We sell handling gear to builders of slitting and winding machines, and they keep asking for a mobile, hand-guided lifting arm to deliver with their lines. One person should take a roll off a pallet and bring it to the machine without carrying any weight. It must lift 80 kg on the hook, tool included, and come with a tool for rolls on six-inch cores (152.4 mm bore, 525 mm long) of up to 45 kg. Some customers will hang their own tools on it, so I want at least 1 m of hook travel, at 25 m/min or faster. The hook should get anywhere between 0.7 m and 1.7 m from the middle of the machine, all the way round. Expect a lift every minute or two, all shift, in a dry indoor hall.

It stands on bare concrete without floor bolts, and must not tip with twice its rated load at full reach in any direction. In use it may take up 1.5 m by 1.2 m of floor and stand 2.7 m high. Keep it below 800 kg, because customers will move it with an ordinary pallet truck: forks 160 mm wide, 85 mm high when lowered, 540 mm over both. All you get is a 220 V single-phase socket and 900 W continuous; don't count on compressed air. Steering should take less than 50 N at the hand, and the arm has to stay where it is left. The load must stay up if the power fails, and there must be a stop within reach of the hand that cuts the drive.

We'll build about 120 a year, as a mid-priced product. We are a plate-cutting and welding shop with lathes and mills. I can pay for two moulds at most, and nothing that needs casting patterns.

---

**What the loads come to**

The hook carries 80 kg, or 785 N. A handle of about 5 kg hangs above it, so the rope sees 834 N. At full reach, load and arm together put about 2 kN m into the column. A roll that catches on something is worse, because then the drive sets the load and not the roll. I therefore limit the rope's pull as well as rating it.

**Reaching in as well as out**

A rigid jib with a trolley covers the required ring, but its full beam always sticks out over the machine, and the operator has to drag the trolley along it. I choose two links of 950 mm with vertical joints. Straight, they reach 1,900 mm. Folded to the buffers at 149°, they bring the hook to 1,900 × cos 74.7° = 500 mm from the column. Both joints are moved by hand, since the load stays level and needs no slewing motor.

**Lifting without air**

With no compressed air, a pneumatic balancer is out. A servo motor winds a 5 mm wire rope on a drum of 120 mm pitch diameter. The load asks for 834 N × 0.06 m = 50 N m. A 2.39 N m motor through a 40:1 reducer at 85% gives 81 N m continuously, which suits lifting all shift. At 3,000 rpm the rope runs at 28 m/min. The spring-applied brake holds 3.2 × 40 = 128 N m, so the load stays up when power fails.

The obvious place for the hoist is the arm's tip. There its 30 kg would bring the tipping load down to about 150 kg, below the 160 kg required. Behind the column it works as a counterweight, and the rope runs along the arm instead.

**Keeping the rope from steering the elbow**

A rope that crosses the elbow off its axis turns the joint. With a pair of sheaves fixed to the inner link, the rope would lie 50 mm off the axis at 90° and turn the elbow with 42 N m. I put the two sheaves on a plate that swivels to half the elbow's angle. The offset is then 50 − 55 cos(half the angle): 11 mm at 90°, which is 9 N m, and 35 mm at the buffers, which is 30 N m.

Friction has to beat that. Twelve springs of about 275 N press two friction rings on the hub at a mean radius of 40 mm. At a friction of 0.25 they hold 33 N m. Two lighter sprung pads on a 400 mm disc steady the slew joint.

**Standing on bare concrete**

Base, column and head weigh about 610 kg. With the arm straight out to the side, the machine tips over jacks 470 mm from the middle. The righting moment is 610 × 0.47 = 287 kg m. The hoist adds about 24, and the outer link and handle take away about 33. Divided by the load's lever of 1.43 m, that gives about 195 kg.

The other direction decides the outriggers. Inside the outer ribs the jacks would stand only 370 mm out there, and on them alone the machine would tip at about 124 kg. I put them outside the ribs, 438 mm out. Without the outriggers' 58 kg that gives (552 × 0.438 + 23 − 34) / 1.46 = 158 kg, just short of the 160 required. Ballast could bring this up to the 195 kg of the other direction, but takes some 125 kg, which would pass the mass limit. Four outriggers with feet 610 mm out do it instead.

A limit of 90 N m at the drum would let the hoist pull about 150 kg, too close to those 158. The drive's current limit is therefore 75 N m, which keeps the rope to 1.25 kN, about 127 kg. So the hoist cannot pull the machine over, even with the outriggers left off.

With the outriggers drawn out, their pockets take the truck's forks. They are 100 mm high and run from 105 to 380 mm either side of the middle.

**Stiff enough not to run downhill**

A leaning column makes a free arm drift, so stiffness sizes it, not strength. A 180 × 8 mm tube leans 1 mrad under 2 kN m, and its stress is only 11 MPa. The jacks plumb it on an uneven floor. They have to bring it within 4 mm per metre, because beyond that the 2 kN m overcome the slew pads' 8 N m and the arm swings.

The inner link is a closed 140 × 80 × 5 mm box, because the folded arm twists it with about 0.9 kN m. Bending stress is about 25 MPa where it leaves its flange. Taper roller bearings, set back to back, take the tilting moment at both joints: a 70 mm bore at the slew, 40 mm at the elbow.

**One hand for lifting and steering**

A push-button pendant would take the second hand. The handle therefore hangs in the rope's line, and its grip slides 4 mm up or down on a 16 mm rod. A Hall sensor turns that movement into speed, and a tension cell reads the load. The stop button on the handle opens the feed of both the drive's contactor and the brake.

The hook turns endlessly on a thrust bearing. The handle stops at ±167° on the rope, so it cannot wind up its coiled cable.

**Holding a core from inside**

The mandrel is a 150 mm tube with three jaws. A draw screw moves two spiders 15 mm, and 15° ramps turn that into 4 mm of jaw travel. A threaded bar lets the hanger be set over the centre of gravity, so that a given roll hangs level.

**Making 120 a year**

Base, column, links and tool frame are laser-cut plate and sawn tube, welded, with bearing seats finished after welding where heat would move them. Pins, hubs and swivels are turned. The handle's shells are printed in PA12, as no mould pays for them at this number. The two moulds go to the hoist's covers, 336 mm square and up to 302 mm deep. They have 3 mm walls in flame-retardant PC-ABS and 1° of draft on their straight part. Motor, reducer, drive, bearings, hook and switchgear are bought.

**Cables past the joints**

Mains rises inside the column, through an isolator and a slip ring under the hollow spindle, so slewing needs no stop. The signal cable runs inside both links, with a slack loop under the elbow. The coiled cable round the rope takes it to the handle.

**Building and servicing**

The slew head and hoist are built on the bench and bolted on. The fork slides over the elbow hub before its bearings go in from outside. A hatch of 120 × 80 mm in the hoist's band gives access for changing the rope, and set screws in the elbow's caps take up friction wear.

**Check against the brief**

Met by calculation:
- 80 kg needs 50 of the 75 N m that the drive's limit allows.
- The hook covers 0.5 to 1.9 m, all the way round, where 0.7 to 1.7 m is asked.
- Hook travel is 1,215 mm, or about 1,190 mm with the elbow fully folded, at 28 m/min, against 1 m and 25 m/min.
- Floor space is 1.33 × 1.05 m with outriggers, of the 1.5 × 1.2 m allowed. Height is 2.38 m of 2.7 m, plus whatever the jacks raise it.
- Mass is 690 kg by estimate, and 740 kg when the weights used above are added up with links and tool. Both are under 800 kg, the second by only 60 kg, so the first machine has to be weighed.
- The forks fit, with 5 mm beside them and 15 mm above.
- Power at the motor is 834 N × 0.47 m/s / 0.85 = 460 W, plus a 50 W supply. Of the 900 W, that leaves 390 W for the losses of motor and drive.
- The tool weighs about 27 kg, which leaves 53 kg for a roll of up to 45 kg.
- The stop, about 150 mm above the grip, cuts the drive, and the brake holds without power.

To be tested: tipping, calculated at about 195 kg against 160; the mandrel's grip at 45 kg; rope life.

Missed in part: steering force. Pushed square to the outer link, the hook takes about 45 N at 90° of elbow, but folding beyond about 105° with full load passes 50 N and ends near 66 N. A push straight at the column has less lever on the elbow: it takes 42 N m / 0.67 m = 63 N at 90°, and more with the arm nearly straight. Weaker friction would help, but the arm would then creep open. Staying put is itself close there, 33 against 30 N m, and has to be tested. To cure both, the rope must cross the elbow along its axis before release, so that it no longer turns the joint. That takes a sheave on each link, one to turn the rope up the axis and one to lead it off again. Their brackets round the elbow's pin, the higher run to the tip and the rope's twist between the two are still to be worked out, and the model doesn't have them yet. The rings can then be slackened below 17 N m: at 1.7 m of reach 50 N × 0.42 m gives 21 N m, but bringing the hook straight in also turns the slew joint half as far, so half of its pads' 2 × 89 N × 0.25 × 0.178 m = 8 N m comes off.

Not costed: the price. Quotes for the bought parts and our shop hours must show before release whether it is mid-priced.

Three weak spots remain. The roll tool is long, so a roll's axis rises only to about 570 mm above the floor, and a higher machine shaft needs a shorter tool. The brief gives no shaft height, so this stays open until the buyer names one and the upright's length is set by it. The hanger levels one roll weight at a time. Moving the machine means undoing eight screws to draw the outriggers. If they are left off afterwards, the machine tips at about 158 kg. The hoist gives out at 127 and cannot pull it over, but twice the rated load is then no longer held, so all four have to be screwed back in before work.

design.py (build123d, millimetres) builds the pieces and their assembly, and ends with product, the parts list, where each made piece names the folder of its shop programs. Its other words: bodies: what moves as one, the first standing still; joins: how the copies of a body hold; joints: a tree, each at 0 in the pose drawn; stops: copies that meet at the end of a range; loops: pins that close a linkage; couples: gears, screws, belts and cables; springs: their two ends; cables: drawn only; order: each copy with the way it comes from, and how far; show: about six seconds of the product at work; carries: the load of its use; yearly: how many are made in a year; spec: the ratings, loads, sizes and flows of such a product; drives: what moves each axis; tools: tool points with their payload. Part 1 of 6:

FILE: design.py
"""Mobile folding-arm assist manipulator, 80 kg, with servo rope hoist and roll tool."""

import math
from collections import namedtuple

from build123d import *


LOW = (Align.CENTER, Align.CENTER, Align.MIN)
HIGH = (Align.CENTER, Align.CENTER, Align.MAX)
UP, DOWN, FORE, AFT, LEFT, RIGHT = (0, 0, 1), (0, 0, -1), (1, 0, 0), (-1, 0, 0), (0, 1, 0), (0, -1, 0)
PITCH = {3: 0.5, 4: 0.7, 5: 0.8, 6: 1, 8: 1.25, 10: 1.5, 12: 1.75, 16: 2, 20: 2.5, 30: 3.5}  # ISO 261 coarse
CLEAR = {3: 3.4, 4: 4.5, 5: 5.5, 6: 6.6, 8: 9, 10: 11, 12: 13.5, 16: 17.5}  # ISO 273 medium
BREAK = 0.5  # lead-in chamfer on turned edges
PRESS, SLIDE = 0.02, 0.02  # interference of a pressed bearing seat, and play of one that must slide
# Fastening threads without a lock nut or a toothed washer are fitted with thread locker, except at the PC-ABS covers, which it would craze

# Like holes from their mouths inward; kind is "drill", "tap", "ream" or "bore".
Holes = namedtuple("Holes", "points along d depth kind blind sink pitch", defaults=("drill", False, 0, 0))
# A turned piece as (diameter, length) steps from z = 0; a pair of diameters is a taper.
Turned = namedtuple("Turned", "outside inside threads", defaults=((), ()))
Thread = namedtuple("Thread", "male d pitch start end")


def polar(r, angle, z=0):
    return (r * math.cos(math.radians(angle)), r * math.sin(math.radians(angle)), z)


def ring(r, count, z=0, start=0):
    return [polar(r, start + 360 * k / count, z) for k in range(count)]


def grid(xs, ys, z=0):
    return [(x, y, z) for x in xs for y in ys]


def both(v):
    return (-v, v)


def clearance(points, size, depth, along=DOWN, sunk=False):
    return Holes(points, along, CLEAR[size], depth, sink=round(2.24 * size, 2) if sunk else 0)


def tapped(points, size, depth, along=DOWN, blind=False, pitch=0):
    return Holes(points, along, size, depth, "tap", blind, 0, pitch or PITCH[size])


def level(points, z):
    return [(p[0], p[1], z) for p in points]


# ---------------------------------------------------------------- axes and pose
INNER_L, OUTER_L = 950, 950
SLEW_POSE, ELBOW_POSE, HANDLE_POSE, TOOL_POSE = -35, 33, 8, -15
LIFT_UP, LIFT_DOWN = 15, 1200  # rope taken in and paid out from the pose; 2.6 turns stay on the drum
PAYLOAD_KG = 80

# ---------------------------------------------------------------- base
BASE_W, BASE_CORNER, DECK_Z, DECK_T, SKID_T, RIB_T = 1050, 100, 170, 20, 25, 20
RIB_H = DECK_Z - DECK_T - SKID_T
INNER_RIB_X, OUTER_RIB_X, SIDE_X = 120, BASE_W / 2 - BASE_CORNER - RIB_T / 2, BASE_W / 2 - RIB_T / 2
POCKET_IN, POCKET_OUT, POCKET_Z = 105, 380, 100  # with the outriggers drawn out, the pockets take a pallet truck's forks, 160 x 85
POCKET_Y = (POCKET_IN + POCKET_OUT) / 2
BALLAST, BALLAST_X, BALLAST_PITCH = (250, 190, 50), 268, 140
OUTRIGGER_T, OUTRIGGER_W, OUTRIGGER_TIP_W, PACKER_T = 25, 160, 80, 40
OUTRIGGER_X, OUTRIGGER_NECK, OUTRIGGER_TIP, OUTRIGGER_BOLT_Y, JACK_X = 390, 590, 665, 45, 610
OUTRIGGER_Z = POCKET_Z - PACKER_T - OUTRIGGER_T
OUTRIGGER_BOLT_X = (OUTER_RIB_X + SIDE_X) / 2  # two screws from the top of the deck draw each packer up against two ribs
PACKER_L = BASE_W / 2 - OUTRIGGER_X + 10
FOOT_W, FOOT_T, FOOT_BOLT, FOOT_BOLT_INNER = 500, 20, 200, 135
FOOT_BOLTS = grid((-FOOT_BOLT, 0, FOOT_BOLT), both(FOOT_BOLT)) + grid(both(FOOT_BOLT), (-FOOT_BOLT_INNER, 0, FOOT_BOLT_INNER))
DECK_TAPS = tapped(level(FOOT_BOLTS, DECK_T), 16, DECK_T)
SKID_HOLES = clearance(grid([x + d for x in both(BALLAST_X) for d in both(BALLAST_PITCH / 2)], [0]), 12, SKID_T, UP, sunk=True)
BALLAST_TAPS = tapped(grid(both(BALLAST_PITCH / 2), [0]), 12, 24, UP, blind=True)
OUTRIGGER_HOLES = clearance(grid(both(OUTRIGGER_BOLT_X), [y + d for y in both(POCKET_Y) for d in both(OUTRIGGER_BOLT_Y)], DECK_T), 12, DECK_T, sunk=True)
PACKER_TAPS = tapped(grid([OUTRIGGER_BOLT_X - OUTRIGGER_X], both(OUTRIGGER_BOLT_Y), PACKER_T), 12, PACKER_T)
JACK_TAP = tapped([(JACK_X - OUTRIGGER_X, 0, 0)], 16, OUTRIGGER_T, UP)
# The column is plumbed on four jacks, keyed through the open corners; on them and the outriggers' feet it tips at 195 kg, on them alone at 158.
# They stand outside the outer ribs, which are welded on their inner faces only beside them
CORNER_JACK_X, CORNER_JACK_Y, CORNER_JACK_D, CORNER_JACK_L, CORNER_PAD = 438, 470, 20, 33, (50, 8)
CORNER_RECESS = (CORNER_PAD[0] + 2, CORNER_PAD[1] + 1)
CORNER_TAPS = tapped(grid(both(CORNER_JACK_X), [CORNER_JACK_Y - POCKET_OUT], SKID_T), CORNER_JACK_D, SKID_T - CORNER_RECESS[1])

# ---------------------------------------------------------------- column
COLUMN_D, COLUMN_WALL, COLUMN_Z, COLUMN_TOP = 180, 8, DECK_Z + FOOT_T, 1825
COLUMN_L = COLUMN_TOP - COLUMN_Z
GUSSET_T, GUSSET_LAND, GUSSET_SNIPE = 10, 10, 10
FOOT_GUSSET, FLANGE_GUSSET, HEAD_GUSSET, ROOT_GUSSET = (145, 335), (48, 130), (58, 108), (85, 128)  # reach, height
FLANGE_D, FLANGE_T, FLANGE_BOLT_R = 285, 15, 120
INLET_Z, SWITCH_Z = 235, 1688
SWITCH_BOX, SWITCH_FACE, SWITCH_SCREW_Z, ISOLATOR_HOLES = (66, 94), 124, 38, 18
FOOT_HOLES = clearance(level(FOOT_BOLTS, FOOT_T), 16, FOOT_T)
INLET_TAP = tapped([(COLUMN_D / 2, 0, INLET_Z - COLUMN_Z)], 16, COLUMN_WALL + 2, AFT, pitch=1.5)
SWITCH_WAY = Holes([(COLUMN_D / 2, 0, SWITCH_Z - COLUMN_Z)], AFT, 25, COLUMN_WALL + 3)
MAINS_D, MAINS_PITCH = 8, 10  # a rubber bush leads both mains cables through that hole
CLIP_Z, CLIP_ANGLE, CLIP_LOOP, CLIP_SAG, CLIP_T = 1645, 205, (14, 7), 0.3, 2  # the bolt holds a clip that carries the rising cord
CLIP_HOLE = clearance([polar(COLUMN_D / 2, CLIP_ANGLE, CLIP_Z - COLUMN_Z)], 6, COLUMN_WALL + 1, polar(-1, CLIP_ANGLE))
SWITCH_TAPS = tapped([(COLUMN_D / 2, 0, SWITCH_Z - COLUMN_Z + z) for z in both(SWITCH_SCREW_Z)], 4, COLUMN_WALL + 1, AFT)
COLUMN_EARTH_Z = SWITCH_Z - 24
COLUMN_EARTH_TAP = tapped([(COLUMN_D / 2, 0, COLUMN_EARTH_Z - COLUMN_Z)], 5, COLUMN_WALL + 1, AFT)
SWITCH_BOX_HOLES = clearance([(SWITCH_FACE, 0, z) for z in both(SWITCH_SCREW_Z)], 4, SWITCH_FACE - COLUMN_D / 2 + 1, AFT)
ISOLATOR_PILOTS = Holes([(SWITCH_FACE, y, z) for y in both(ISOLATOR_HOLES) for z in both(ISOLATOR_HOLES)], AFT, 2.2, 8)
FLANGE_TAPS = tapped(ring(FLANGE_BOLT_R, 12, FLANGE_T), 10, FLANGE_T)
FLANGE_HOLES = clearance(FLANGE_TAPS.points, 10, FLANGE_T)

# ---------------------------------------------------------------- slew head
SLEW_BEARING, SLEW_SEAL, SLEW_NUT = (70, 110, 25, 19), (85, 110, 10), (65, 2, 85, 14)  # 32014, DIN 3760, KM13
HEAD_D, HEAD_SPIGOT, HEAD_Z, HEAD_TOP = 159, 155, 1780, 2054
HEAD_FLANGE_Z = COLUMN_TOP + FLANGE_T
LOWER_CUP_Z, UPPER_CUP_Z, SEAL_Z, LOWER_SEAL_Z, NIPPLE_Z, NIPPLE_ANGLE = 1842, 2005, 2042, 1805.5, 2036, -65
SLEW_SPACER = Turned([(SLEW_SEAL[0], 12)], [(SLEW_BEARING[0] + 0.05, 12)])  # the lower seal runs on it, and keeps the grease from the slip ring
GREASE_RELIEF = Holes([polar(HEAD_SPIGOT / 2, NIPPLE_ANGLE + 180, LOWER_SEAL_Z + SLEW_SEAL[2] + 3.5 - HEAD_Z)], polar(1, NIPPLE_ANGLE), 5, 24)
HEAD = Turned([(HEAD_SPIGOT, HEAD_FLANGE_Z + FLANGE_T - HEAD_Z), (HEAD_D, HEAD_TOP - HEAD_FLANGE_Z - FLANGE_T)],
              [(SLEW_BEARING[1] - PRESS, LOWER_CUP_Z - HEAD_Z), (100, UPPER_CUP_Z - LOWER_CUP_Z), (SLEW_BEARING[1] - PRESS, HEAD_TOP - UPPER_CUP_Z)])
DISC_D, DISC_T, DISC_BORE, DISC_BOLT_R = 400, 8, 100, 66
COVER_D, COVER_T, SLIP_RING_BOLT_R, SLIP_ROTOR_D = 150, 6, 21, 24
CABLE_BORE, DRIVE_RING_CORD, DRIVE_RING_Z = SLIP_ROTOR_D + 0.5, 2.5, 6  # an O-ring, squeezed by a fifth, centres the slip ring's rotor
SLIP_ROTOR_TOP, DRIVE_PIN, DRIVE_PIN_Z, DRIVE_PIN_R = 42, (4, 24), 1811, 10  # the pin turns that rotor by its slot, and the spacer shuts the pin in
DRIVE_RING_GROOVE = (SLIP_ROTOR_D + 2 * 0.8 * DRIVE_RING_CORD, 3.4)
DISC_TAPS = tapped(ring(DISC_BOLT_R, 6, HEAD_TOP - HEAD_Z, 25), 6, 13, blind=True)
COVER_TAPS = tapped(ring(DISC_BOLT_R, 4), 6, 13, UP, blind=True)
NIPPLE_TAP = tapped([polar(HEAD_D / 2, NIPPLE_ANGLE, NIPPLE_Z - HEAD_Z)], 6, 26, polar(-1, NIPPLE_ANGLE))
DISC_HOLES = clearance(level(DISC_TAPS.points, DISC_T), 6, DISC_T)
COVER_HOLES = clearance(COVER_TAPS.points, 6, COVER_T, UP)
SLIP_RING_TAPS = tapped(ring(SLIP_RING_BOLT_R, 3), 4, COVER_T, UP)
SLEW_PLATE_D, SLEW_PLATE_T, SLEW_PLATE_Z, SPINDLE_Z, SPINDLE_SPIGOT = 260, 20, 2072, 1785, 75
SPINDLE_SEAT = SLEW_BEARING[0] - SLIDE  # the load turns with the spindle, so both cones slide on it; with the nut off it lifts out
SPINDLE = Turned([(SLEW_NUT[0], 17), (62, 5), (SPINDLE_SEAT, UPPER_CUP_Z + SLEW_BEARING[2] - SPINDLE_Z - 22),
                  (SLEW_SEAL[0], SLEW_PLATE_Z - UPPER_CUP_Z - SLEW_BEARING[2]), (SPINDLE_SPIGOT, SLEW_PLATE_T + 8)],
                 [(CABLE_BORE, DRIVE_RING_Z), DRIVE_RING_GROOVE, (CABLE_BORE, 60 - DRIVE_RING_Z - DRIVE_RING_GROOVE[1]),
                  (36, SLEW_PLATE_Z + SLEW_PLATE_T - SPINDLE_Z - 52)], [Thread(True, *SLEW_NUT[:2], 0, 17)])
DRIVE_PIN_HOLE = Holes([(SLEW_BEARING[0] / 2, 0, DRIVE_PIN_Z - SPINDLE_Z)], AFT, DRIVE_PIN[0], DRIVE_PIN[1] + 1)
HUB_BOLTS = [polar(115, a, SLEW_PLATE_T) for a in (45, 90, 135, 225, 270, 315)]
SLEW_PLATE_TAPS = tapped(HUB_BOLTS, 12, SLEW_PLATE_T)
SLEW_PLATE_BORE = Holes([(0, 0, SLEW_PLATE_T)], DOWN, SPINDLE_SPIGOT + 0.3, SLEW_PLATE_T)

# ---------------------------------------------------------------- inner link
HUB_FLANGE_D, HUB_FLANGE_T, HUB_FLANGE_BORE, EAR_W = 280, 20, 100, 56
HUB_FLANGE_Z = SLEW_PLATE_Z + SLEW_PLATE_T
LINK_W, LINK_H, LINK_WALL, LINK_R, LINK_REAR, END_CAP_T = 80, 140, 5, 10, -162, 3
LINK_Z = HUB_FLANGE_Z + HUB_FLANGE_T
LINK_MID = LINK_Z + LINK_H / 2
LINK_FRONT, ROOT_GUSSET_X, GLAND_X, MAINS_GLAND_Z, SIGNAL_GLAND_Z, LOOP_X = INNER_L - 28.5, 45, -85, -27, 38, 818
FRICTION_R, FRICTION_BLOCK, FRICTION_SCREW_X = 178, (44, 24, 27), 16
SLEW_PAD = Turned([(13.8, 14)])
SLEW_SPRING = (13, 1.8, 6, 31, 24)  # outside, wire, coils, free, fitted
HUB_FLANGE_HOLES = clearance(HUB_BOLTS, 12, HUB_FLANGE_T)
ADJUSTER_TAPS = tapped(grid([0], both(FRICTION_R), HUB_FLANGE_T), 16, HUB_FLANGE_T)
EAR_HOLES = clearance(grid(both(FRICTION_SCREW_X), both(FRICTION_R), HUB_FLANGE_T), 5, HUB_FLANGE_T)
FRICTION_BORE = Holes([(0, 0, FRICTION_BLOCK[2])], DOWN, 14, FRICTION_BLOCK[2], "ream")
FRICTION_TAPS = tapped(grid(both(FRICTION_SCREW_X), [0], FRICTION_BLOCK[2]), 5, 12, blind=True)
GROMMET_HOLE, GROMMET_BORE, GROMMET_LIP = 20, 12, 1.5
SIGNAL_D = 6  # the signal cable, which the loop grommet grips where it enters the outer link
LINK_WAYS = Holes(grid((0, LOOP_X), [0], -LINK_H / 2), UP, GROMMET_HOLE, LINK_WALL + 1)
MAINS_GLAND_TAP = tapped([(GLAND_X, -LINK_W / 2, MAINS_GLAND_Z)], 16, LINK_WALL + 1, LEFT, pitch=1.5)
SIGNAL_GLAND_TAP = tapped([(GLAND_X, -LINK_W / 2, SIGNAL_GLAND_Z)], 12, LINK_WALL + 1, LEFT, pitch=1.5)
HAND_HOLE, HAND_HOLE_X, LINK_LID = (100, 44), -60, (128, LINK_W - 2 * LINK_R, 3)  # over the glands, for drawing the cables in
LINK_LID_HOLES = clearance(grid(both(55), both(20), LINK_LID[2]), 4, LINK_LID[2])
LINK_LID_TAPS = tapped([(HAND_HOLE_X + x, y, LINK_H / 2) for x, y, _ in LINK_LID_HOLES.points], 4, LINK_WALL)
PAD_L, PAD_H, PAD_T, PAD_X, PAD_BOLT_PITCH = 52, 112, 15, -134, 36
PAD_TAPS = tapped(grid([0], (-PAD_BOLT_PITCH, 0, PAD_BOLT_PITCH), PAD_T), 10, PAD_T)

# ---------------------------------------------------------------- elbow
ELBOW_BEARING, ELBOW_SEAL, ELBOW_NUT = (40, 68, 19, 14.5), (45, 62, 7), (35, 1.5, 52, 8)  # 32008, DIN 3760, KM7
CHEEK_T, CHEEK_R, CHEEK_L, CHEEK_END_W, FORK_GAP = 20, 50, 322, 94, 180
FORK_Z, FORK_TOP = LINK_MID - FORK_GAP / 2, LINK_MID + FORK_GAP / 2
ELBOW_PAD_T, ELBOW_SPRING, ELBOW_SPRING_R, ELBOW_ADJUSTER, PAD_PIN, PAD_PIN_R = 6, (10, 2, 5, 24, 19.7), 42, (10, 10), (6, 24), 41
ELBOW_PAD = Turned([(94, ELBOW_PAD_T)], [(70, ELBOW_PAD_T)])
SHIELD_T, SHIELD_D, SHIELD_H, SHIELD_DISH, SHIELD_BORE = 0.3, 67.8, 2.5, 60.4, 47  # a Nilos ring shuts each bearing off from its friction ring
HUB_D, HUB_L, HUB_BOSS, HUB_FLAT = 90, FORK_GAP - 2, 5.5, 40
PAD_SPAN = HUB_L - 2 * HUB_BOSS + 2 * ELBOW_PAD_T
ELBOW_HUB = Turned([(52, HUB_BOSS), (HUB_D, HUB_L - 2 * HUB_BOSS), (52, HUB_BOSS)], [(ELBOW_BEARING[0] + 0.05, HUB_L)])
LOCK_BLOCK, LOCK_SCREW_Y = (34, 40, 14), 13
# The bearings stand back to back, each cup on a lip of its cheek, so that the pin and its nut tie the fork together.
CUP_GAP, CHEEK_LIP = FORK_GAP + 6, 61
CONE_SPAN = CUP_GAP + 2 * ELBOW_BEARING[2]
ELBOW_SHIM_T = (CUP_GAP - HUB_L) / 2  # between hub and cone; faced to suit the welded fork, so that the nut draws the cheeks in by 0.1
ELBOW_SHIM = Turned([(46, ELBOW_SHIM_T)], [(ELBOW_BEARING[0] + 0.05, ELBOW_SHIM_T)])
CAP_SPIGOT, CAP_T, CAP_BOLT_R, CAGE_ROOM = 2, 10, 42, 65
CAP_Z = FORK_GAP / 2 + CHEEK_T - CAP_SPIGOT
ELBOW_CAP = Turned([(ELBOW_BEARING[1] - 0.1, CAP_SPIGOT), (2 * CHEEK_R, CAP_T)],
                   [(CAGE_ROOM, CAP_SPIGOT + CAP_T - ELBOW_SEAL[2]), (ELBOW_SEAL[1] - PRESS, ELBOW_SEAL[2])])
CARRIER_BEARING = (30, 55, 13)  # 6006
SLEEVE_L, PIN_Z, PIN_HEAD_TOP, CARRIER_Z = 10, 2050, 2302, 2306
PIN_TOP = CARRIER_Z + CARRIER_BEARING[2] - 0.2
ELBOW_SLEEVE = Turned([(ELBOW_SEAL[0], SLEEVE_L)], [(ELBOW_BEARING[0] + 0.05, SLEEVE_L)])
ELBOW_PIN = Turned([(ELBOW_NUT[0], 10), (32.6, 3), (ELBOW_BEARING[0] - SLIDE, LINK_MID + CONE_SPAN / 2 - PIN_Z - 13),
                    (ELBOW_SEAL[0], PIN_HEAD_TOP - LINK_MID - CONE_SPAN / 2), (36, CARRIER_Z - PIN_HEAD_TOP), (CARRIER_BEARING[0] - SLIDE, PIN_TOP - CARRIER_Z)],
                   (), [Thread(True, *ELBOW_NUT[:2], 0, 10)])
BUFFER_X, BUFFER_D, BUFFER_H = 118, 40, 32
STRIKE, STRIKE_X = (20, LINK_W, 15), 849  # blocks on the tube's top and bottom meet the buffers squarely, close to their roots
ELBOW_RANGE = 180 - math.degrees(math.asin((LINK_W + BUFFER_D) / 2 / BUFFER_X))
HUB_LOCK_HOLE = clearance([(HUB_FLAT, 0, HUB_L / 2)], 8, HUB_FLAT - 15, AFT)
HUB_BLOCK_TAPS = tapped([(HUB_FLAT, y, HUB_L / 2) for y in both(LOCK_SCREW_Y)], 5, 9, AFT, blind=True)
LOCK_HOLE = clearance([(0, 0, LOCK_BLOCK[2])], 8, LOCK_BLOCK[2])
LOCK_BLOCK_HOLES = clearance(grid([0], both(LOCK_SCREW_Y), LOCK_BLOCK[2]), 5, LOCK_BLOCK[2], sunk=True)
PIN_LOCK_TAP = tapped([(ELBOW_BEARING[0] / 2, 0, LINK_MID - PIN_Z)], 8, 14, AFT, blind=True)
PIN_HEAD_TAP = tapped([(0, 0, PIN_TOP - PIN_Z)], 8, 18, blind=True)
CAP_HOLES = clearance([polar(CAP_BOLT_R, a, CAP_SPIGOT + CAP_T) for a in (60, 120, 240, 300)], 5, CAP_T, sunk=True)
CAP_TAPS = tapped(ring(ELBOW_SPRING_R, 6, CAP_SPIGOT + CAP_T, 30), ELBOW_ADJUSTER[0], CAP_T)
CHEEK_BORE = Holes([(0, 0, CHEEK_T)], DOWN, CHEEK_LIP, CHEEK_T, "bore")
CHEEK_SEAT = Holes(CHEEK_BORE.points, DOWN, ELBOW_BEARING[1] - PRESS, CHEEK_T - (CUP_GAP - FORK_GAP) / 2 + SHIELD_T, "bore")
CHEEK_TAPS = tapped(level(CAP_HOLES.points, CHEEK_T), 5, CHEEK_T)
CHEEK_SPRING_HOLES = Holes(level(CAP_TAPS.points, CHEEK_T), DOWN, ELBOW_SPRING[0] + 0.5, CHEEK_T)
CHEEK_PIN_HOLES = Holes(ring(PAD_PIN_R, 2, CHEEK_T), DOWN, PAD_PIN[0], CHEEK_T)
ELBOW_PAD_HOLES = Holes(level(CHEEK_PIN_HOLES.points, ELBOW_PAD_T), DOWN, PAD_PIN[0] + 0.2, ELBOW_PAD_T)
BUFFER_TAP = tapped([(BUFFER_X, 0, 0)], 10, 12, UP, blind=True)

# ---------------------------------------------------------------- rope and sheaves
ROPE_D, ROPE_Z = 5, 2337
SHEAVE_D, SHEAVE_W, SHEAVE_PITCH_R, SHEAVE_GROOVE_R, SHEAVE_FLARE, SHEAVE_Y = 108, 22, 50, 3, 20, 55
SHEAVE_BEARING, CLIP_SEAT = (15, 35, 11), (37, 1.6)  # 6202, DIN 472
SHEAVE_SHOULDER = (SHEAVE_W - SHEAVE_BEARING[2]) / 2
SHEAVE_SEAT = SHEAVE_BEARING[1] - 0.1  # tight enough for the acetal to grip when it is warm
SHEAVE = Turned([(SHEAVE_D, SHEAVE_W)], [(30, SHEAVE_SHOULDER), (SHEAVE_SEAT, SHEAVE_BEARING[2]), CLIP_SEAT, (SHEAVE_SEAT, SHEAVE_SHOULDER - CLIP_SEAT[1])])
SHEAVE_PLATE_T, BUSH_D, BUSH_BORE, JOURNAL_L = 15, 21, 10.5, SHEAVE_BEARING[2] - 0.2
CARRIER_TOP = CARRIER_Z + CARRIER_BEARING[2]
BUSH_L = ROPE_Z - SHEAVE_BEARING[2] / 2 - CARRIER_TOP
SHEAVE_BUSH = Turned([(BUSH_D, BUSH_L), (SHEAVE_BEARING[0], JOURNAL_L)], [(BUSH_BORE, BUSH_L + JOURNAL_L)])
SHEAVE_WASHER = Turned([(BUSH_D, 4)], [(BUSH_BORE, 4)])
CARRIER_D, CARRIER_LIP, CARRIER_RING_T, CARRIER_WASHER = 80, 49, 4, Turned([(36, 5.5)])  # the outer ring lies between the plate's lip and a screwed ring
CARRIER_RING_HOLES = clearance(ring(34, 4, CARRIER_RING_T, 45), 4, CARRIER_RING_T, sunk=True)
CARRIER_RING_TAPS = tapped(level(CARRIER_RING_HOLES.points, SHEAVE_PLATE_T), 4, SHEAVE_PLATE_T)
CARRIER_SEAT = Holes([(0, 0, SHEAVE_PLATE_T)], DOWN, CARRIER_BEARING[1] - PRESS, CARRIER_BEARING[2], "bore")
CARRIER_WASHER_HOLE = clearance([(0, 0, CARRIER_WASHER.outside[0][1])], 8, CARRIER_WASHER.outside[0][1], sunk=True)
SHEAVE_PLATE_TAPS = tapped(grid([0], both(SHEAVE_Y), SHEAVE_PLATE_T), 10, SHEAVE_PLATE_T)

# ---------------------------------------------------------------- outer link; heights are from the lower cheek's top
BEAM_GAP, BEAM_T, DOUBLER_T, WINDOW_X, BEAM_UNDER, THROAT_X = 60, 5, 6, 203, 68, 364
NOSE_X, TIP_TOP, TIP_KNEE_X, TIP_TOP_X, TOP_STRIP_END = OUTER_L + 55, 257, 838, 866, 800
DOUBLER_EDGE = [(THROAT_X - 2, BEAM_UNDER - 3, 110), (410, 106, 160), (455, 126, 10), (455, FORK_GAP)]
AXLE_X, AXLE_Z, KEEPER = OUTER_L - SHEAVE_PITCH_R, ROPE_Z - SHEAVE_PITCH_R - FORK_Z, 42
TIP_PLAY = 0.5  # the sheave drops in between the welded sides, which its axle then draws up
TIP_BUSH_L = (BEAM_GAP - SHEAVE_BEARING[2]) / 2
TIP_SPACER_L = TIP_BUSH_L - TIP_PLAY
TIP_BUSH = Turned([(BUSH_D, TIP_BUSH_L), (SHEAVE_BEARING[0], JOURNAL_L)], [(BUSH_BORE, TIP_BUSH_L + JOURNAL_L)])
TIP_SPACER = Turned([(BUSH_D, TIP_SPACER_L)], [(BUSH_BORE, TIP_SPACER_L)])
TIP_CAP_T, TIP_CAP_R, TIP_CAP_H, TIP_CAP_L, TIP_CAP_X, TIP_CAP_PITCH, TIP_CAP_SCREW = 2, 2, 21, 128, 932, 108, 14
TIP_CAP_W, TIP_CAP_TOP = BEAM_GAP + 2 * BEAM_T + 2 * TIP_CAP_T + 0.4, TIP_TOP + TIP_CAP_R + TIP_CAP_T
AXLE_HOLE = Holes([(AXLE_X, AXLE_Z, BEAM_T)], DOWN, BUSH_BORE, BEAM_T)
KEEPER_HOLE = clearance([(AXLE_X + KEEPER + 4, AXLE_Z + KEEPER - 4, BEAM_T)], 5, BEAM_T)
TIP_CAP_TAPS = tapped(grid([TIP_CAP_X + x for x in both(TIP_CAP_PITCH / 2)], [TIP_CAP_TOP - TIP_CAP_SCREW], BEAM_T), 4, BEAM_T)
TIP_CAP_HOLES = [clearance([(x, s * TIP_CAP_W / 2, TIP_CAP_SCREW) for x in both(TIP_CAP_PITCH / 2)], 4, TIP_CAP_T, (0, -s, 0)) for s in (-1, 1)]
ROPE_HOLE, LOOP_IN_X, COIL_R, HOOD_D, HOOD_T, HOOD_RIM = 30, 410, 69, 164, 6, 13
# The rope leaves through a hardened trumpet, which the hood holds up by its flange
FAIRLEAD_BORE, FAIRLEAD_MOUTH, FAIRLEAD_R, FAIRLEAD_NOSE, FAIRLEAD_FLANGE = 10, 23, 20, 12, (38, 3)
FAIRLEAD = Turned([(ROPE_HOLE - 0.2, FAIRLEAD_NOSE), FAIRLEAD_FLANGE, (ROPE_HOLE - 0.2, BEAM_T)], [(FAIRLEAD_BORE, FAIRLEAD_NOSE + FAIRLEAD_FLANGE[1] + BEAM_T)])
FAIRLEAD_Z = FORK_Z + BEAM_UNDER
FAIRLEAD_END_Z = FAIRLEAD_Z - FAIRLEAD_FLANGE[1] - FAIRLEAD_NOSE
TIP_LIMIT_X, TIP_SOCKET_X = -28, -100  # the upper limit switch and the coiled cable's socket, both behind the rope
TIP_LIMIT_TAP = tapped([(OUTER_L + TIP_LIMIT_X, 0, 0)], 12, BEAM_T, UP, pitch=1)
TIP_SOCKET_TAP = tapped([(OUTER_L + TIP_SOCKET_X, 0, 0)], 16, BEAM_T, UP, pitch=1.5)
SOCKET_FLANGE, SOCKET_TAIL, PLUG_H, PLUG_REACH = 4, 15, 25.5, 29  # M12 connectors, IEC 61076-2-101
HOOD_HOLES = clearance(grid(both(35), both(20)), 5, HOOD_T, UP)
HOOD_TAPS = tapped([(OUTER_L + x, y, 0) for x, y, _ in HOOD_HOLES.points], 5, BEAM_T, UP)
THROAT_L, THROAT_ANGLE = math.hypot(THROAT_X - CHEEK_L, BEAM_UNDER), math.degrees(math.atan2(BEAM_UNDER, THROAT_X - CHEEK_L))

# ---------------------------------------------------------------- hoist, from the middle of its band
HOIST_X, HOIST_Z, HOIST_W, HOIST_CHAMFER, HOIST_FILLET, HOIST_WALL = -340, 2210, 336, 60, 20, 3
HOIST_SHIM_T = 1  # 0.5 to 1.5 as the welded pads ask
BAND_W, BAND_WALL, PLATE_T, PLATE_INSET, DRAFT = LINK_W + 2 * PAD_T + 2 * HOIST_SHIM_T, 2, 15, HOIST_WALL + 0.8, 1
BAND_WINDOW = (48, 80, 30)  # width, height of its sill, and how far it runs up the chamfer
MOTOR_COVER_L, CONTROL_COVER_L, COVER_STRAIGHT, COVER_TAPER, COVER_BEVEL, COVER_ROUND = 302, 224, 125, 16, 22, 8  # 638 in all
VENT, VENT_X, VENT_PITCH, VENT_COUNT = (60, 5), 55, 13, 7
TAB_Z, TAB_X = LINK_MID - HOIST_Z, PAD_X - HOIST_X
DRUM_X, DRUM_Z, DRUM_PITCH_D, DRUM_D, DRUM_LEAD, GROOVE_FLOOR, GROOVE_ANGLE = 40, 45, 120, 119, 6, 3, 60
DRUM_BEARING, DRUM_Y, DRUM_HUB_L, DRUM_L, SHAFT_D, SHAFT_L, KEY = (40, 68, 15), -67, 30, 72, 20, 35, (6, 28, 3.5, 2.8)  # 6008; DIN 6885
DRUM_SHOULDER_L = BAND_W / 2 - DRUM_Y - DRUM_HUB_L - DRUM_L
DRUM = Turned([(40, DRUM_HUB_L), (DRUM_D, DRUM_L), (48, DRUM_SHOULDER_L), (DRUM_BEARING[0] + PRESS, DRUM_BEARING[2])],
              [(SHAFT_D, SHAFT_L + 1), (28, BAND_W / 2 + PLATE_T - DRUM_Y - SHAFT_L - 1)])
ANCHOR_Z, GUIDE_PIN_Y = DRUM_HUB_L + 9, 8  # both lie in the groove, on the drum's +x side
ANCHOR_HOLE = Holes([(DRUM_D / 2, 0, ANCHOR_Z)], AFT, 5.5, 34, blind=True)
ANCHOR_R = 47.5
ANCHOR_TAPS = tapped(grid([ANCHOR_R + r for r in both(4)], [0], DRUM_HUB_L), 6, 7.5, UP)
ANCHOR_KEY_HOLE = Holes([(DRUM_X, DRUM_Z + ANCHOR_R, PLATE_T)], DOWN, 14, PLATE_T)  # lets a hexagon key reach the rope's two screws
ROPE_OUT_Z, ROPE_OUT_Y = DRUM_Z + DRUM_PITCH_D / 2, GUIDE_PIN_Y - DRUM_LEAD / 4
RATIO, MOTOR_NM, MOTOR_PEAK_NM, MOTOR_RPM, EFFICIENCY, REDUCER_PEAK_NM = 40, 2.39, 7.16, 3000, 0.85, 176
REDUCER_D, REDUCER_L, REDUCER_PILOT, REDUCER_BOLT_R, ADAPTER_L = 80, 110, 60, 35, 25
MOTOR_W, MOTOR_PILOT, MOTOR_BOLT_R, MOTOR_SHAFT, MOTOR_FLANGE_T, STATOR_L, BRAKE_L, ENCODER_L = 80, 70, 45, 19, 8, 105, 35, 25  # 80 frame
POST_D = 24
POST_AT = HOIST_W / 2 - HOIST_CHAMFER / 2 - (BAND_WALL + POST_D / 2 + 0.6) / math.sqrt(2)  # three posts steady the band; it is screwed to the fourth
POSTS = [(-POST_AT, POST_AT), (-POST_AT, -POST_AT), (POST_AT, -POST_AT), (60, HOIST_W / 2 - BAND_WALL - POST_D / 2)]
POST_SPIGOT, POST_TAP_L = (12, PLATE_T - 1), 32  # spigots in reamed holes bring the drum's bearing in line with the reducer
POST_L = BAND_W + 2 * POST_SPIGOT[1]
POST = Turned([(POST_SPIGOT[0] - SLIDE, POST_SPIGOT[1]), (POST_D, BAND_W), (POST_SPIGOT[0] - SLIDE, POST_SPIGOT[1])],
              [(8, POST_TAP_L), (6.8, 5), (0, POST_L - 2 * POST_TAP_L - 10), (6.8, 5), (8, POST_TAP_L)],
              [Thread(False, 8, PITCH[8], 0, POST_TAP_L), Thread(False, 8, PITCH[8], POST_L - POST_TAP_L, POST_L)])
HATCH, HATCH_X, HATCH_LAP, HATCH_SCREW_Y = (120, 80), -20, 10, 24  # the opening in the band through which the rope is changed
HATCH_LID = (POSTS[3][0] - HATCH_X + HATCH[0] / 2 + 2 * HATCH_LAP, HATCH[1] + 2 * HATCH_LAP, BAND_WALL)
HATCH_HOLES = clearance(grid([HATCH_LID[0] / 2 - HATCH_LAP], both(HATCH_SCREW_Y), BAND_WALL), 5, BAND_WALL)
POST_TAPS = tapped([(0, POST_D / 2, POST_L / 2 + z) for z in both(HATCH_SCREW_Y)], 5, 14, RIGHT, blind=True)
GUIDE_X, GUIDE_SIZE, GUIDE_Z, GUIDE_ROD_Z, GUIDE_ROD_D, GUIDE_ROD_IN, LIMIT_Z = 122, (36, 135, 20), 52.5, (22, 75), 10, 8, -3
GUIDE_ROD = Turned([(GUIDE_ROD_D - 0.04, BAND_W + 2 * GUIDE_ROD_IN - 1)])
GUIDE_BORES = Holes(grid([0], [z - GUIDE_Z for z in GUIDE_ROD_Z], GUIDE_SIZE[2]), DOWN, GUIDE_ROD_D + 0.1, GUIDE_SIZE[2], "ream")
GUIDE_FLAG_HOLE = Holes([(0, LIMIT_Z - GUIDE_Z, GUIDE_SIZE[2])], DOWN, 8, GUIDE_SIZE[2])
GUIDE_ROPE_HOLE = Holes([(GUIDE_SIZE[0] / 2, ROPE_OUT_Z - GUIDE_Z, GUIDE_SIZE[2] / 2)], AFT, 8, GUIDE_SIZE[0])
GUIDE_PIN_L, GUIDE_PIN_X = 30, DRUM_X + (DRUM_PITCH_D - ROPE_D) / 2 + 0.3  # the pin stands on the floor of its hole
GUIDE_PIN_HOLE = Holes([(-GUIDE_SIZE[0] / 2, DRUM_Z - GUIDE_Z, GUIDE_SIZE[2] / 2 - DRUM_LEAD / 4)], FORE, 3,
                       GUIDE_PIN_X + GUIDE_PIN_L - GUIDE_X + GUIDE_SIZE[0] / 2, blind=True)
GUIDE_TRAVEL = [rope * DRUM_LEAD / (math.pi * DRUM_PITCH_D) for rope in (LIFT_DOWN, LIFT_UP + 30)]  # the upper switch here only backs up the one at the tip
LIMIT_RANGE, LIMIT_L = 2, 62  # each switch is set by its thread
FUNNEL_D, FUNNEL_T, FUNNEL_BORE, FUNNEL_SPIGOT, FUNNEL_BOLT_R, RING_T = 126, 4, 34, (44, 24), 56, 4
FUNNEL = Turned([FUNNEL_SPIGOT, (FUNNEL_D, FUNNEL_T), ((98, 84), 34)], [(FUNNEL_BORE, FUNNEL_SPIGOT[1] + FUNNEL_T + 8), ((FUNNEL_BORE, 72), 26)])
FUNNEL_SCREWS = [polar(FUNNEL_BOLT_R, a) for a in (215, 270, 325)]
FUNNEL_HOLES = clearance(level(FUNNEL_SCREWS, FUNNEL_SPIGOT[1]), 4, FUNNEL_T, UP)
RING_HOLES = clearance(level(FUNNEL_SCREWS, RING_T), 4, RING_T)
# Switchgear: middle on its plate, size, and the pitch of its two M4 screws.
DRIVE, CONTACTOR, BREAKER = ((-5, -98), (160, 55, 150), 172), ((-75, 35), (58, 45, 57), 70), ((-85, 92), (70, 36, 68), 82)
RESISTOR, SUPPLY = ((-105, -35), (75, 30, 20), 87), ((-75, 60), (99, 82, 30), 111)
BOARD, BOARD_AT, BOARD_T, STANDOFF_L = (130, 84), (10, -92), 1.6, 10
BOARD_HOLES = Holes(grid(both(BOARD[0] / 2 - 5), both(BOARD[1] / 2 - 5), BOARD_T), DOWN, 3.2, BOARD_T)
CONTROLLER_PLUGS = {"supply": (-48, -32), "contactor": (-33, -32), "brake": (-18, -32), "drive": (1, -32), "handle": (28, -32),
                    "lower limit": (55, -16), "upper limit": (55, 2)}
PLATE_WAY, PLATE_WAY_D, EARTH_AT, TERMINAL_T, LOCK_WASHER_T = (-20, -25), 30, (-20, 125), 1, 0.6
COVER_SCREWS = [((0, 1), 0), ((0, -1), 0), ((-1, 0), -60), ((-1, 0), 60)]  # outward side, and place along it
LAND_W, LAND_INSET = 40, HOIST_WALL + 0.3  # the raised places on a plate's edge that the cover is screwed down on
# The glands sit in a wall on the motor plate, so the cover slides off past them with the cables in place.
GLAND_WALL, GLAND_WALL_X, GLAND_WALL_Y = (130, 108, 8), HOIST_W / 2 - 6, 28  # size, outer face, middle
COVER_GLAND_Z, COVER_MAINS_Y, COVER_SIGNAL_Y = 105, -15, 75
GLAND_WALL_TAPS = [tapped([(y - GLAND_WALL_Y, COVER_GLAND_Z - PLATE_T - GLAND_WALL[1] / 2, GLAND_WALL[2])], d, GLAND_WALL[2], pitch=1.5)
                   for y, d in ((COVER_MAINS_Y, 16), (COVER_SIGNAL_Y, 12))]
GLAND_WALL_FEET = tapped(grid(both(50), [-GLAND_WALL[1] / 2], GLAND_WALL[2] / 2), 4, 13, LEFT, blind=True)
GLAND_WALL_HOLES = clearance([(GLAND_WALL_X - z, GLAND_WALL_Y + x, 0) for x, _, z in GLAND_WALL_FEET.points], 4, PLATE_T, UP)


def ears(unit, z=0):
    (x, y), _, pitch = unit
    return grid([x + d for d in both(pitch / 2)], [y], z)


def edge_holes(reach, z):
    return [((x * reach, along + y * reach, z), (-x, -y, 0)) for (x, y), along in COVER_SCREWS]


HOIST_SHIM_HOLES = clearance(level(PAD_TAPS.points, HOIST_SHIM_T), 10, HOIST_SHIM_T)
POST_HOLES = Holes(level(POSTS, PLATE_T), DOWN, POST_SPIGOT[0], PLATE_T, "ream")
TAB_HOLES = clearance([(TAB_X, TAB_Z + y, PLATE_T) for _, y, _ in PAD_TAPS.points], 10, PLATE_T)
LIMIT_TAP = tapped([(GUIDE_X, LIMIT_Z, PLATE_T)], 12, PLATE_T, pitch=1)
PLATE_EDGE_TAPS = [tapped([p], 4, 10, way, blind=True) for p, way in edge_holes(HOIST_W / 2 - LAND_INSET, PLATE_T / 2)]
REDUCER_SEAT = Holes([(DRUM_X, DRUM_Z, PLATE_T)], DOWN, REDUCER_PILOT, PLATE_T, "bore")
REDUCER_HOLES = clearance([(DRUM_X + x, DRUM_Z + y, 0) for x, y, _ in ring(REDUCER_BOLT_R, 4, 0, 45)], 6, PLATE_T, UP)
DRUM_SEAT = Holes([(DRUM_X, DRUM_Z, PLATE_T)], DOWN, DRUM_BEARING[1] + SLIDE, PLATE_T, "bore")  # the outer ring floats; the reducer locates the drum
NEAR_ROD_HOLES = Holes(grid([GUIDE_X], GUIDE_ROD_Z), UP, GUIDE_ROD_D, GUIDE_ROD_IN, blind=True)
FAR_ROD_HOLES = Holes(grid([GUIDE_X], GUIDE_ROD_Z, PLATE_T), DOWN, GUIDE_ROD_D, GUIDE_ROD_IN, blind=True)
NEAR_UNIT_TAPS = tapped([p for unit in (DRIVE, CONTACTOR, BREAKER, RESISTOR) for p in ears(unit, PLATE_T)], 4, PLATE_T)
EARTH_TAP = tapped([(*EARTH_AT, PLATE_T)], 5, PLATE_T)
SUPPLY_TAPS = tapped(ears(SUPPLY), 4, PLATE_T, UP)
STANDOFF_TAPS = tapped([(BOARD_AT[0] + x, BOARD_AT[1] + y, 0) for x, y, _ in BOARD_HOLES.points], 3, 8, UP, blind=True)

# ---------------------------------------------------------------- handle
THRUST_BEARING, SWIVEL_D, SWIVEL_L, SWIVEL_FLOOR, PLUG_THREAD, PLUG_L, PLUG_FLANGE = (15, 28, 9), 46, 40, 7, (36, 1.5), 12, 5  # 51102
SWIVEL_SLEEVE = Turned([(SWIVEL_D, SWIVEL_L)], [(THRUST_BEARING[0] + 0.1, SWIVEL_FLOOR), (THRUST_BEARING[1] - PRESS, 3), (29, 13), (36.6, 4), (PLUG_THREAD[0], 13)],
                       [Thread(False, *PLUG_THREAD, SWIVEL_L - 13, SWIVEL_L)])
SWIVEL_PLUG = Turned([(PLUG_THREAD[0], PLUG_L - 3), (33.6, 3), (SWIVEL_D, PLUG_FLANGE)], [(12, PLUG_L + PLUG_FLANGE)],
                     [Thread(True, *PLUG_THREAD, 0, PLUG_L - 3), Thread(False, 12, PITCH[12], 0, PLUG_L + PLUG_FLANGE)])
STUD_L, SWIVEL_PLAY, STEM_HEAD_T = 15, 1, 5
SLEEVE_SPANNER_HOLE = Holes([(0, SWIVEL_D / 2, 10)], RIGHT, 4, 4, blind=True)
PLUG_SPANNER_HOLES = Holes(grid(both(17.5), [0], PLUG_L + PLUG_FLANGE), DOWN, 4, 3, blind=True)
SWIVEL_STEM = Turned([(12, STUD_L - 3), (9.5, 3), (THRUST_BEARING[0], SWIVEL_PLAY + SWIVEL_FLOOR + THRUST_BEARING[2]), (26, STEM_HEAD_T)], (),
                     [Thread(True, 12, PITCH[12], 0, STUD_L - 3)])
STEM_SPANNER_HOLES = Holes(grid(both(9), [0], STUD_L + SWIVEL_PLAY + SWIVEL_FLOOR + THRUST_BEARING[2] + STEM_HEAD_T), DOWN, 3, 2.5, blind=True)
CLEVIS_D, CLEVIS_L, CLEVIS_SLOT, CLEVIS_DEPTH, CLEVIS_PIN, CLEVIS_FLAT = 33, 40, 12.5, 22, 10, 14.3
CLEVIS = Turned([(CLEVIS_D, CLEVIS_L)], [(10.2, CLEVIS_DEPTH), (12, CLEVIS_L - CLEVIS_DEPTH)], [Thread(False, 12, PITCH[12], CLEVIS_DEPTH, CLEVIS_L)])
CLEVIS_HOLE = Holes([(0, -CLEVIS_FLAT, CLEVIS_PIN)], LEFT, 8.2, 2 * CLEVIS_FLAT)
CROSS_PIN, CROSS_PIN_HOLE, WASHER_M8 = (8, 35), 31.5, (16, 8.4, 1.6)  # ISO 2341 B, ISO 7089
CLEVIS_LOCK_TAP = tapped([(0, CLEVIS_D / 2, CLEVIS_L - 8)], 5, CLEVIS_D / 2 - 3, RIGHT)
# The upper clevis has a longer lock screw, which meets a pin in the sleeve: the handle cannot wind its cable up.
SWIVEL_PIN, SWIVEL_PIN_R, SWIVEL_PIN_IN = (4, 20), 19.5, 8
SWIVEL_PIN_HOLE = Holes([(0, -SWIVEL_PIN_R, 0)], UP, SWIVEL_PIN[0], SWIVEL_PIN_IN, blind=True)
SWIVEL_RANGE = round(180 - math.degrees(math.asin((SWIVEL_PIN[0] + CLEVIS_LOCK_TAP.d) / 2 / SWIVEL_PIN_R)), 1)
LOWER_SWIVEL_Z, ROD_D, ROD_L, ROD_FLANGE_D, ROD_FLANGE_T, CELL_D, CELL_L = 1483, 16, 182, 44, 6, 24, 50
ROD_Z = LOWER_SWIVEL_Z + SWIVEL_L + PLUG_FLANGE
CELL_Z = ROD_Z + ROD_L + ROD_FLANGE_T
UPPER_SWIVEL_Z = CELL_Z + CELL_L + PLUG_FLANGE + SWIVEL_L
ROD_TOP = STUD_L + ROD_L + ROD_FLANGE_T + STUD_L
HANDLE_ROD = Turned([(12, STUD_L - 3), (9.5, 3), (ROD_D, ROD_L), (9.5, 3), (12, ROD_FLANGE_T + STUD_L - 3)], (),
                    [Thread(True, 12, PITCH[12], 0, STUD_L - 3), Thread(True, 12, PITCH[12], STUD_L + ROD_L + 3, ROD_TOP)])
ROD_TOMMY_HOLE = Holes([(ROD_D / 2, 0, STUD_L + ROD_L / 2)], AFT, 4, ROD_D)
GRIP_TRAVEL, GRIP_L, GRIP_D, GRIP_FLANGE_D, GRIP_POCKET, SENSOR_R = 4, 144, 44, 62, 18, 26
GRIP_SPRING = (20.5, 1.5, 6, 28, GRIP_POCKET + GRIP_TRAVEL)
BALL_BUSH = (ROD_D, 24, 30)  # KH1630; on two of them the springs centre the grip against a steering hand
COLLAR_Z, COLLAR_D, COLLAR_L, HAND_SENSOR_X = ROD_Z + GRIP_L + 2 * GRIP_TRAVEL, 64, 26, -44
COLLAR_SCREWS = ring(16, 3, 0, 30)
ROD_FLANGE_HOLES = clearance(level(COLLAR_SCREWS, ROD_FLANGE_T), 4, ROD_FLANGE_T)
SHELL_Z, SHELL_WALL, SHELL_FLOOR = COLLAR_Z + COLLAR_L, 3, 4
LOWER_SHELL = [(0, 72, 70, 26), (12, 98, 92, 28), (32, 130, 118, 30)]  # height, width, depth, corner radius
HANDLE_BAND = [(0, 132, 120, 31), (30, 138, 120, 31), (60, 132, 120, 31)]
UPPER_SHELL = [(0, 130, 118, 30), (30, 117, 110, 28), (55, 106, 100, 26)]
BAND_Z = SHELL_Z + LOWER_SHELL[-1][0]
UPPER_SHELL_Z = BAND_Z + HANDLE_BAND[-1][0]
NECK_Z = UPPER_SHELL_Z + UPPER_SHELL[-1][0]
SHELL_SCREWS, SHELL_SEAT, NECK_SCREWS = grid(both(47), both(41)), 4, grid(both(34), both(30))
NECK, NECK_BORE, DISH_D, DISH_BORE, DISH_T, DISH_SOCKET_X = [(0, 96, 88, 24), (59, 92, 84, 24)], 62, 170, 34, HOOD_T, 31
NECK_RIB, NECK_RIB_PITCH = (4, 4.5, 40), 16  # width, reach, height
STOP_Z, STOP_FACE, STOP_SEAT, DISPLAY, LAMP_AT = 29, 58, 9, (44, 24, 1.5), (22, 51)
HANDLE_BOARD, HANDLE_BOARD_Y, HANDLE_BOARD_Z = (76, 54), -30, 61
HANDLE_BOARD_HOLES = Holes(grid(both(HANDLE_BOARD[0] / 2 - 5), both(HANDLE_BOARD[1] / 2 - 5), BOARD_T), DOWN, 3.2, BOARD_T)
HANDLE_PLUGS = {"display": (-22, 1), "stop": (-10, 1), "cable": (6, 1), "lamp": (21, 1), "hand": (-14, -1), "cell": (2, -1), "hall": (16, -1)}  # x, edge
TIE_ANGLE, HOOD_TIE_X, TIE_W, TIE_T, TIE_GAP = 165, -8, 4.8, 1.2, 9.2  # a tie carries each end of the coil, on the dish and on the hood
COIL_D, COIL_TURNS, COIL_Z = 9, 17.75, NECK_Z + NECK[-1][0] + DISH_T  # the coil closes 67 above the pose
COIL_TOP = FAIRLEAD_Z - HOOD_T
# A disc on the rope trips the switch at the tip, however the elbow stands, and stops on the fairlead. The soft tube under it takes the
# hoist's 24 of stopping and the 25 that folding adds, of the 52 that the coil has left.
LIMIT_DISC, ROPE_BUFFER_D, SWAGE_D, EYE_H, SWAGE_TOP = (70, 8, 2), 25, 10, 32, 66
EYE_Z = UPPER_SWIVEL_Z + SWIVEL_PLAY + CLEVIS_L - CLEVIS_PIN + 6
LIMIT_DISC_Z = FAIRLEAD_END_Z - LIFT_UP - LIMIT_RANGE / 2 - LIMIT_DISC[2]
ROPE_BUFFER_L = LIMIT_DISC_Z - EYE_Z - EYE_H / 2
HOOK_PIN_Z, HOOK_SEAT, HOOK_R, HOOK_T, TANG_T = LOWER_SWIVEL_Z - SWIVEL_PLAY - CLEVIS_L + CLEVIS_PIN, 100, 40, 18, 12

CATCH_PIVOT, CATCH_T, CATCH_RANGE, HOOK_TIP_X = (-17, -36), 8, 49, -21

# ---------------------------------------------------------------- roll tool
BAR_Z, BAR_D, BAR_L, BAR_END_X, HANGER_T, HANGER_W, EYE_W, EYE_L, EYE_TOP = 1175, 30, 515, 205, 10, 66, 38, 115, 16
UPRIGHT, UPRIGHT_WALL, UPRIGHT_R, UPRIGHT_Z, UPRIGHT_L, UPRIGHT_X = (110, 60), 4, 8, 496, 748, -225
UPRIGHT_FRONT, UPRIGHT_REAR = UPRIGHT_X + UPRIGHT[0] / 2, UPRIGHT_X - UPRIGHT[0] / 2
SLEEVE_D, STEADY_Z, MANDREL_Z, STIFFENER_Z, STIFFENER = 40, 940, 556, 805, (90, 140, 6)
BAR_THREAD = (BAR_D, PITCH[BAR_D])
BAR_SLEEVE = Turned([(SLEEVE_D - 0.2, UPRIGHT[0] - 1), (46, 3)], [(BAR_D + 0.3, UPRIGHT[0] - 33), (BAR_D, 35)], [Thread(False, *BAR_THREAD, UPRIGHT[0] - 33, UPRIGHT[0] + 2)])
LEVER_HUB_L, LEVER_X, LEVER_D, LEVER_IN = 64, 10, 16, 12
LEVER_HUB = Turned([(SLEEVE_D, LEVER_HUB_L - 8), (46, 8)], [(0, 20), (BAR_D + 0.6, 12), (BAR_D, 32)], [Thread(False, *BAR_THREAD, 32, LEVER_HUB_L)])
LEVER_SOCKET = Holes([(0, SLEEVE_D / 2, LEVER_X)], RIGHT, LEVER_D + 0.2, LEVER_IN, blind=True)
LEVER_HUB_TAP = tapped([(0, SLEEVE_D / 2, 44)], 6, 8, RIGHT)  # its set screw keeps the hub from backing off
LEVER = Turned([(LEVER_D, LEVER_IN + 115), (24, 10)])
BAR_END = Turned([(42, 14)], [(BAR_D, 14)], [Thread(False, *BAR_THREAD, 0, 14)])
BAR_END_TAP = tapped([(0, 21, 7)], 6, 9, RIGHT)
STEADY = Turned([(16, 105)], [(0, 80), (8.5, 6), (10, 19)], [Thread(False, 10, PITCH[10], 86, 105)])
STEADY_SLEEVE = Turned([(19.8, UPRIGHT[0])], [(CLEAR[10], UPRIGHT[0])])  # the screw clamps through it
STEADY_BLOCK = (44, 50, 25)
STEADY_BLOCK_HOLE = clearance([(0, 0, STEADY_BLOCK[2])], 10, STEADY_BLOCK[2])
STIFFENER_SCREWS = [(x, 0.9 * x + row) for row in both(18) for x in (-36, -12, 12, 36)]
STIFFENER_TAPS = tapped(level(STIFFENER_SCREWS, STIFFENER[2]), 5, STIFFENER[2])
UPPER_BRACKET, LOWER_BRACKET = (115, 30, 713), (140, 25, 626)  # length, square, height
UPPER_BRACKET_TAP = tapped([(UPPER_BRACKET[0] - 25, 0, UPPER_BRACKET[1] / 2)], 10, UPPER_BRACKET[1])
LOWER_BRACKET_HOLE = Holes([(LOWER_BRACKET[0] - 14, 0, LOWER_BRACKET[1] / 2)], DOWN, 12, LOWER_BRACKET[1])
DRAW_KEY_AF, DRAW_KEY_L, DRAW_KEY_BAR = 10, 140, (12, 90)  # the key hangs in that hole; in the draw head its handle turns 35 behind the bracket
# The mandrel takes a six-inch core
CORE_BORE, CORE_D, CORE_L, FILM_D, FILM_L, FILM_START = 152.4, 166, 525, 212, 375, 85
MANDREL_D, MANDREL_WALL, MANDREL_L, MANDREL_FLANGE_D, MANDREL_FLANGE_T = 150, 10, 500, 160, 12
MANDREL_X, MANDREL_BOLT_R = UPRIGHT_FRONT + MANDREL_FLANGE_T, (MANDREL_D - MANDREL_WALL) / 2
JAW_ANGLES, JAW_T, JAW_SLOT, JAW_START, JAW_IN, JAW_RAMP, RAMP_W = (90, 210, 330), 12, 12.4, 58, 26, 15, 8.2
JAW_TAIL, JAW_PLAY, JAW_RESERVE = 44, 0.3, 6  # the tail bears on the flange; the reserve of travel takes a core 3 too wide
JAW_OUT = math.sqrt((CORE_BORE / 2) ** 2 - (JAW_T / 2) ** 2)
SPIDER_AT, SPIDER_T, SPIDER_ARM, SPIDER_ROOT, SPIDER_PIN_R, SPIDER_TRAVEL, DRAW_D, DRAW_L = (100, 380), 15, 32, 20, 45, 15, 16, 560
MANDREL_TAPS = tapped([polar(MANDREL_BOLT_R, a) for a in (0, 45, 135, 180, 225, 315)], 5, 11, UP, blind=True)
MANDREL_FLANGE_HOLES = clearance(MANDREL_TAPS.points, 5, MANDREL_FLANGE_T, UP)
NOSE_TAPS = tapped(ring(MANDREL_BOLT_R, 3, MANDREL_L, 30), 5, 11, blind=True)
NOSE_RIM, NOSE_SEAT, NOSE_POCKET = 11, 6, 12  # the screws' heads lie in pockets, under the cone
NOSE = Turned([(MANDREL_D, NOSE_RIM), ((MANDREL_D, 118), 32)])  # it finds a core that is 17 off centre
NOSE_HOLES = clearance(level(NOSE_TAPS.points, NOSE_SEAT), 5, NOSE_SEAT)
SPIDER_TAP = tapped([(0, 0, SPIDER_T)], DRAW_D, SPIDER_T)
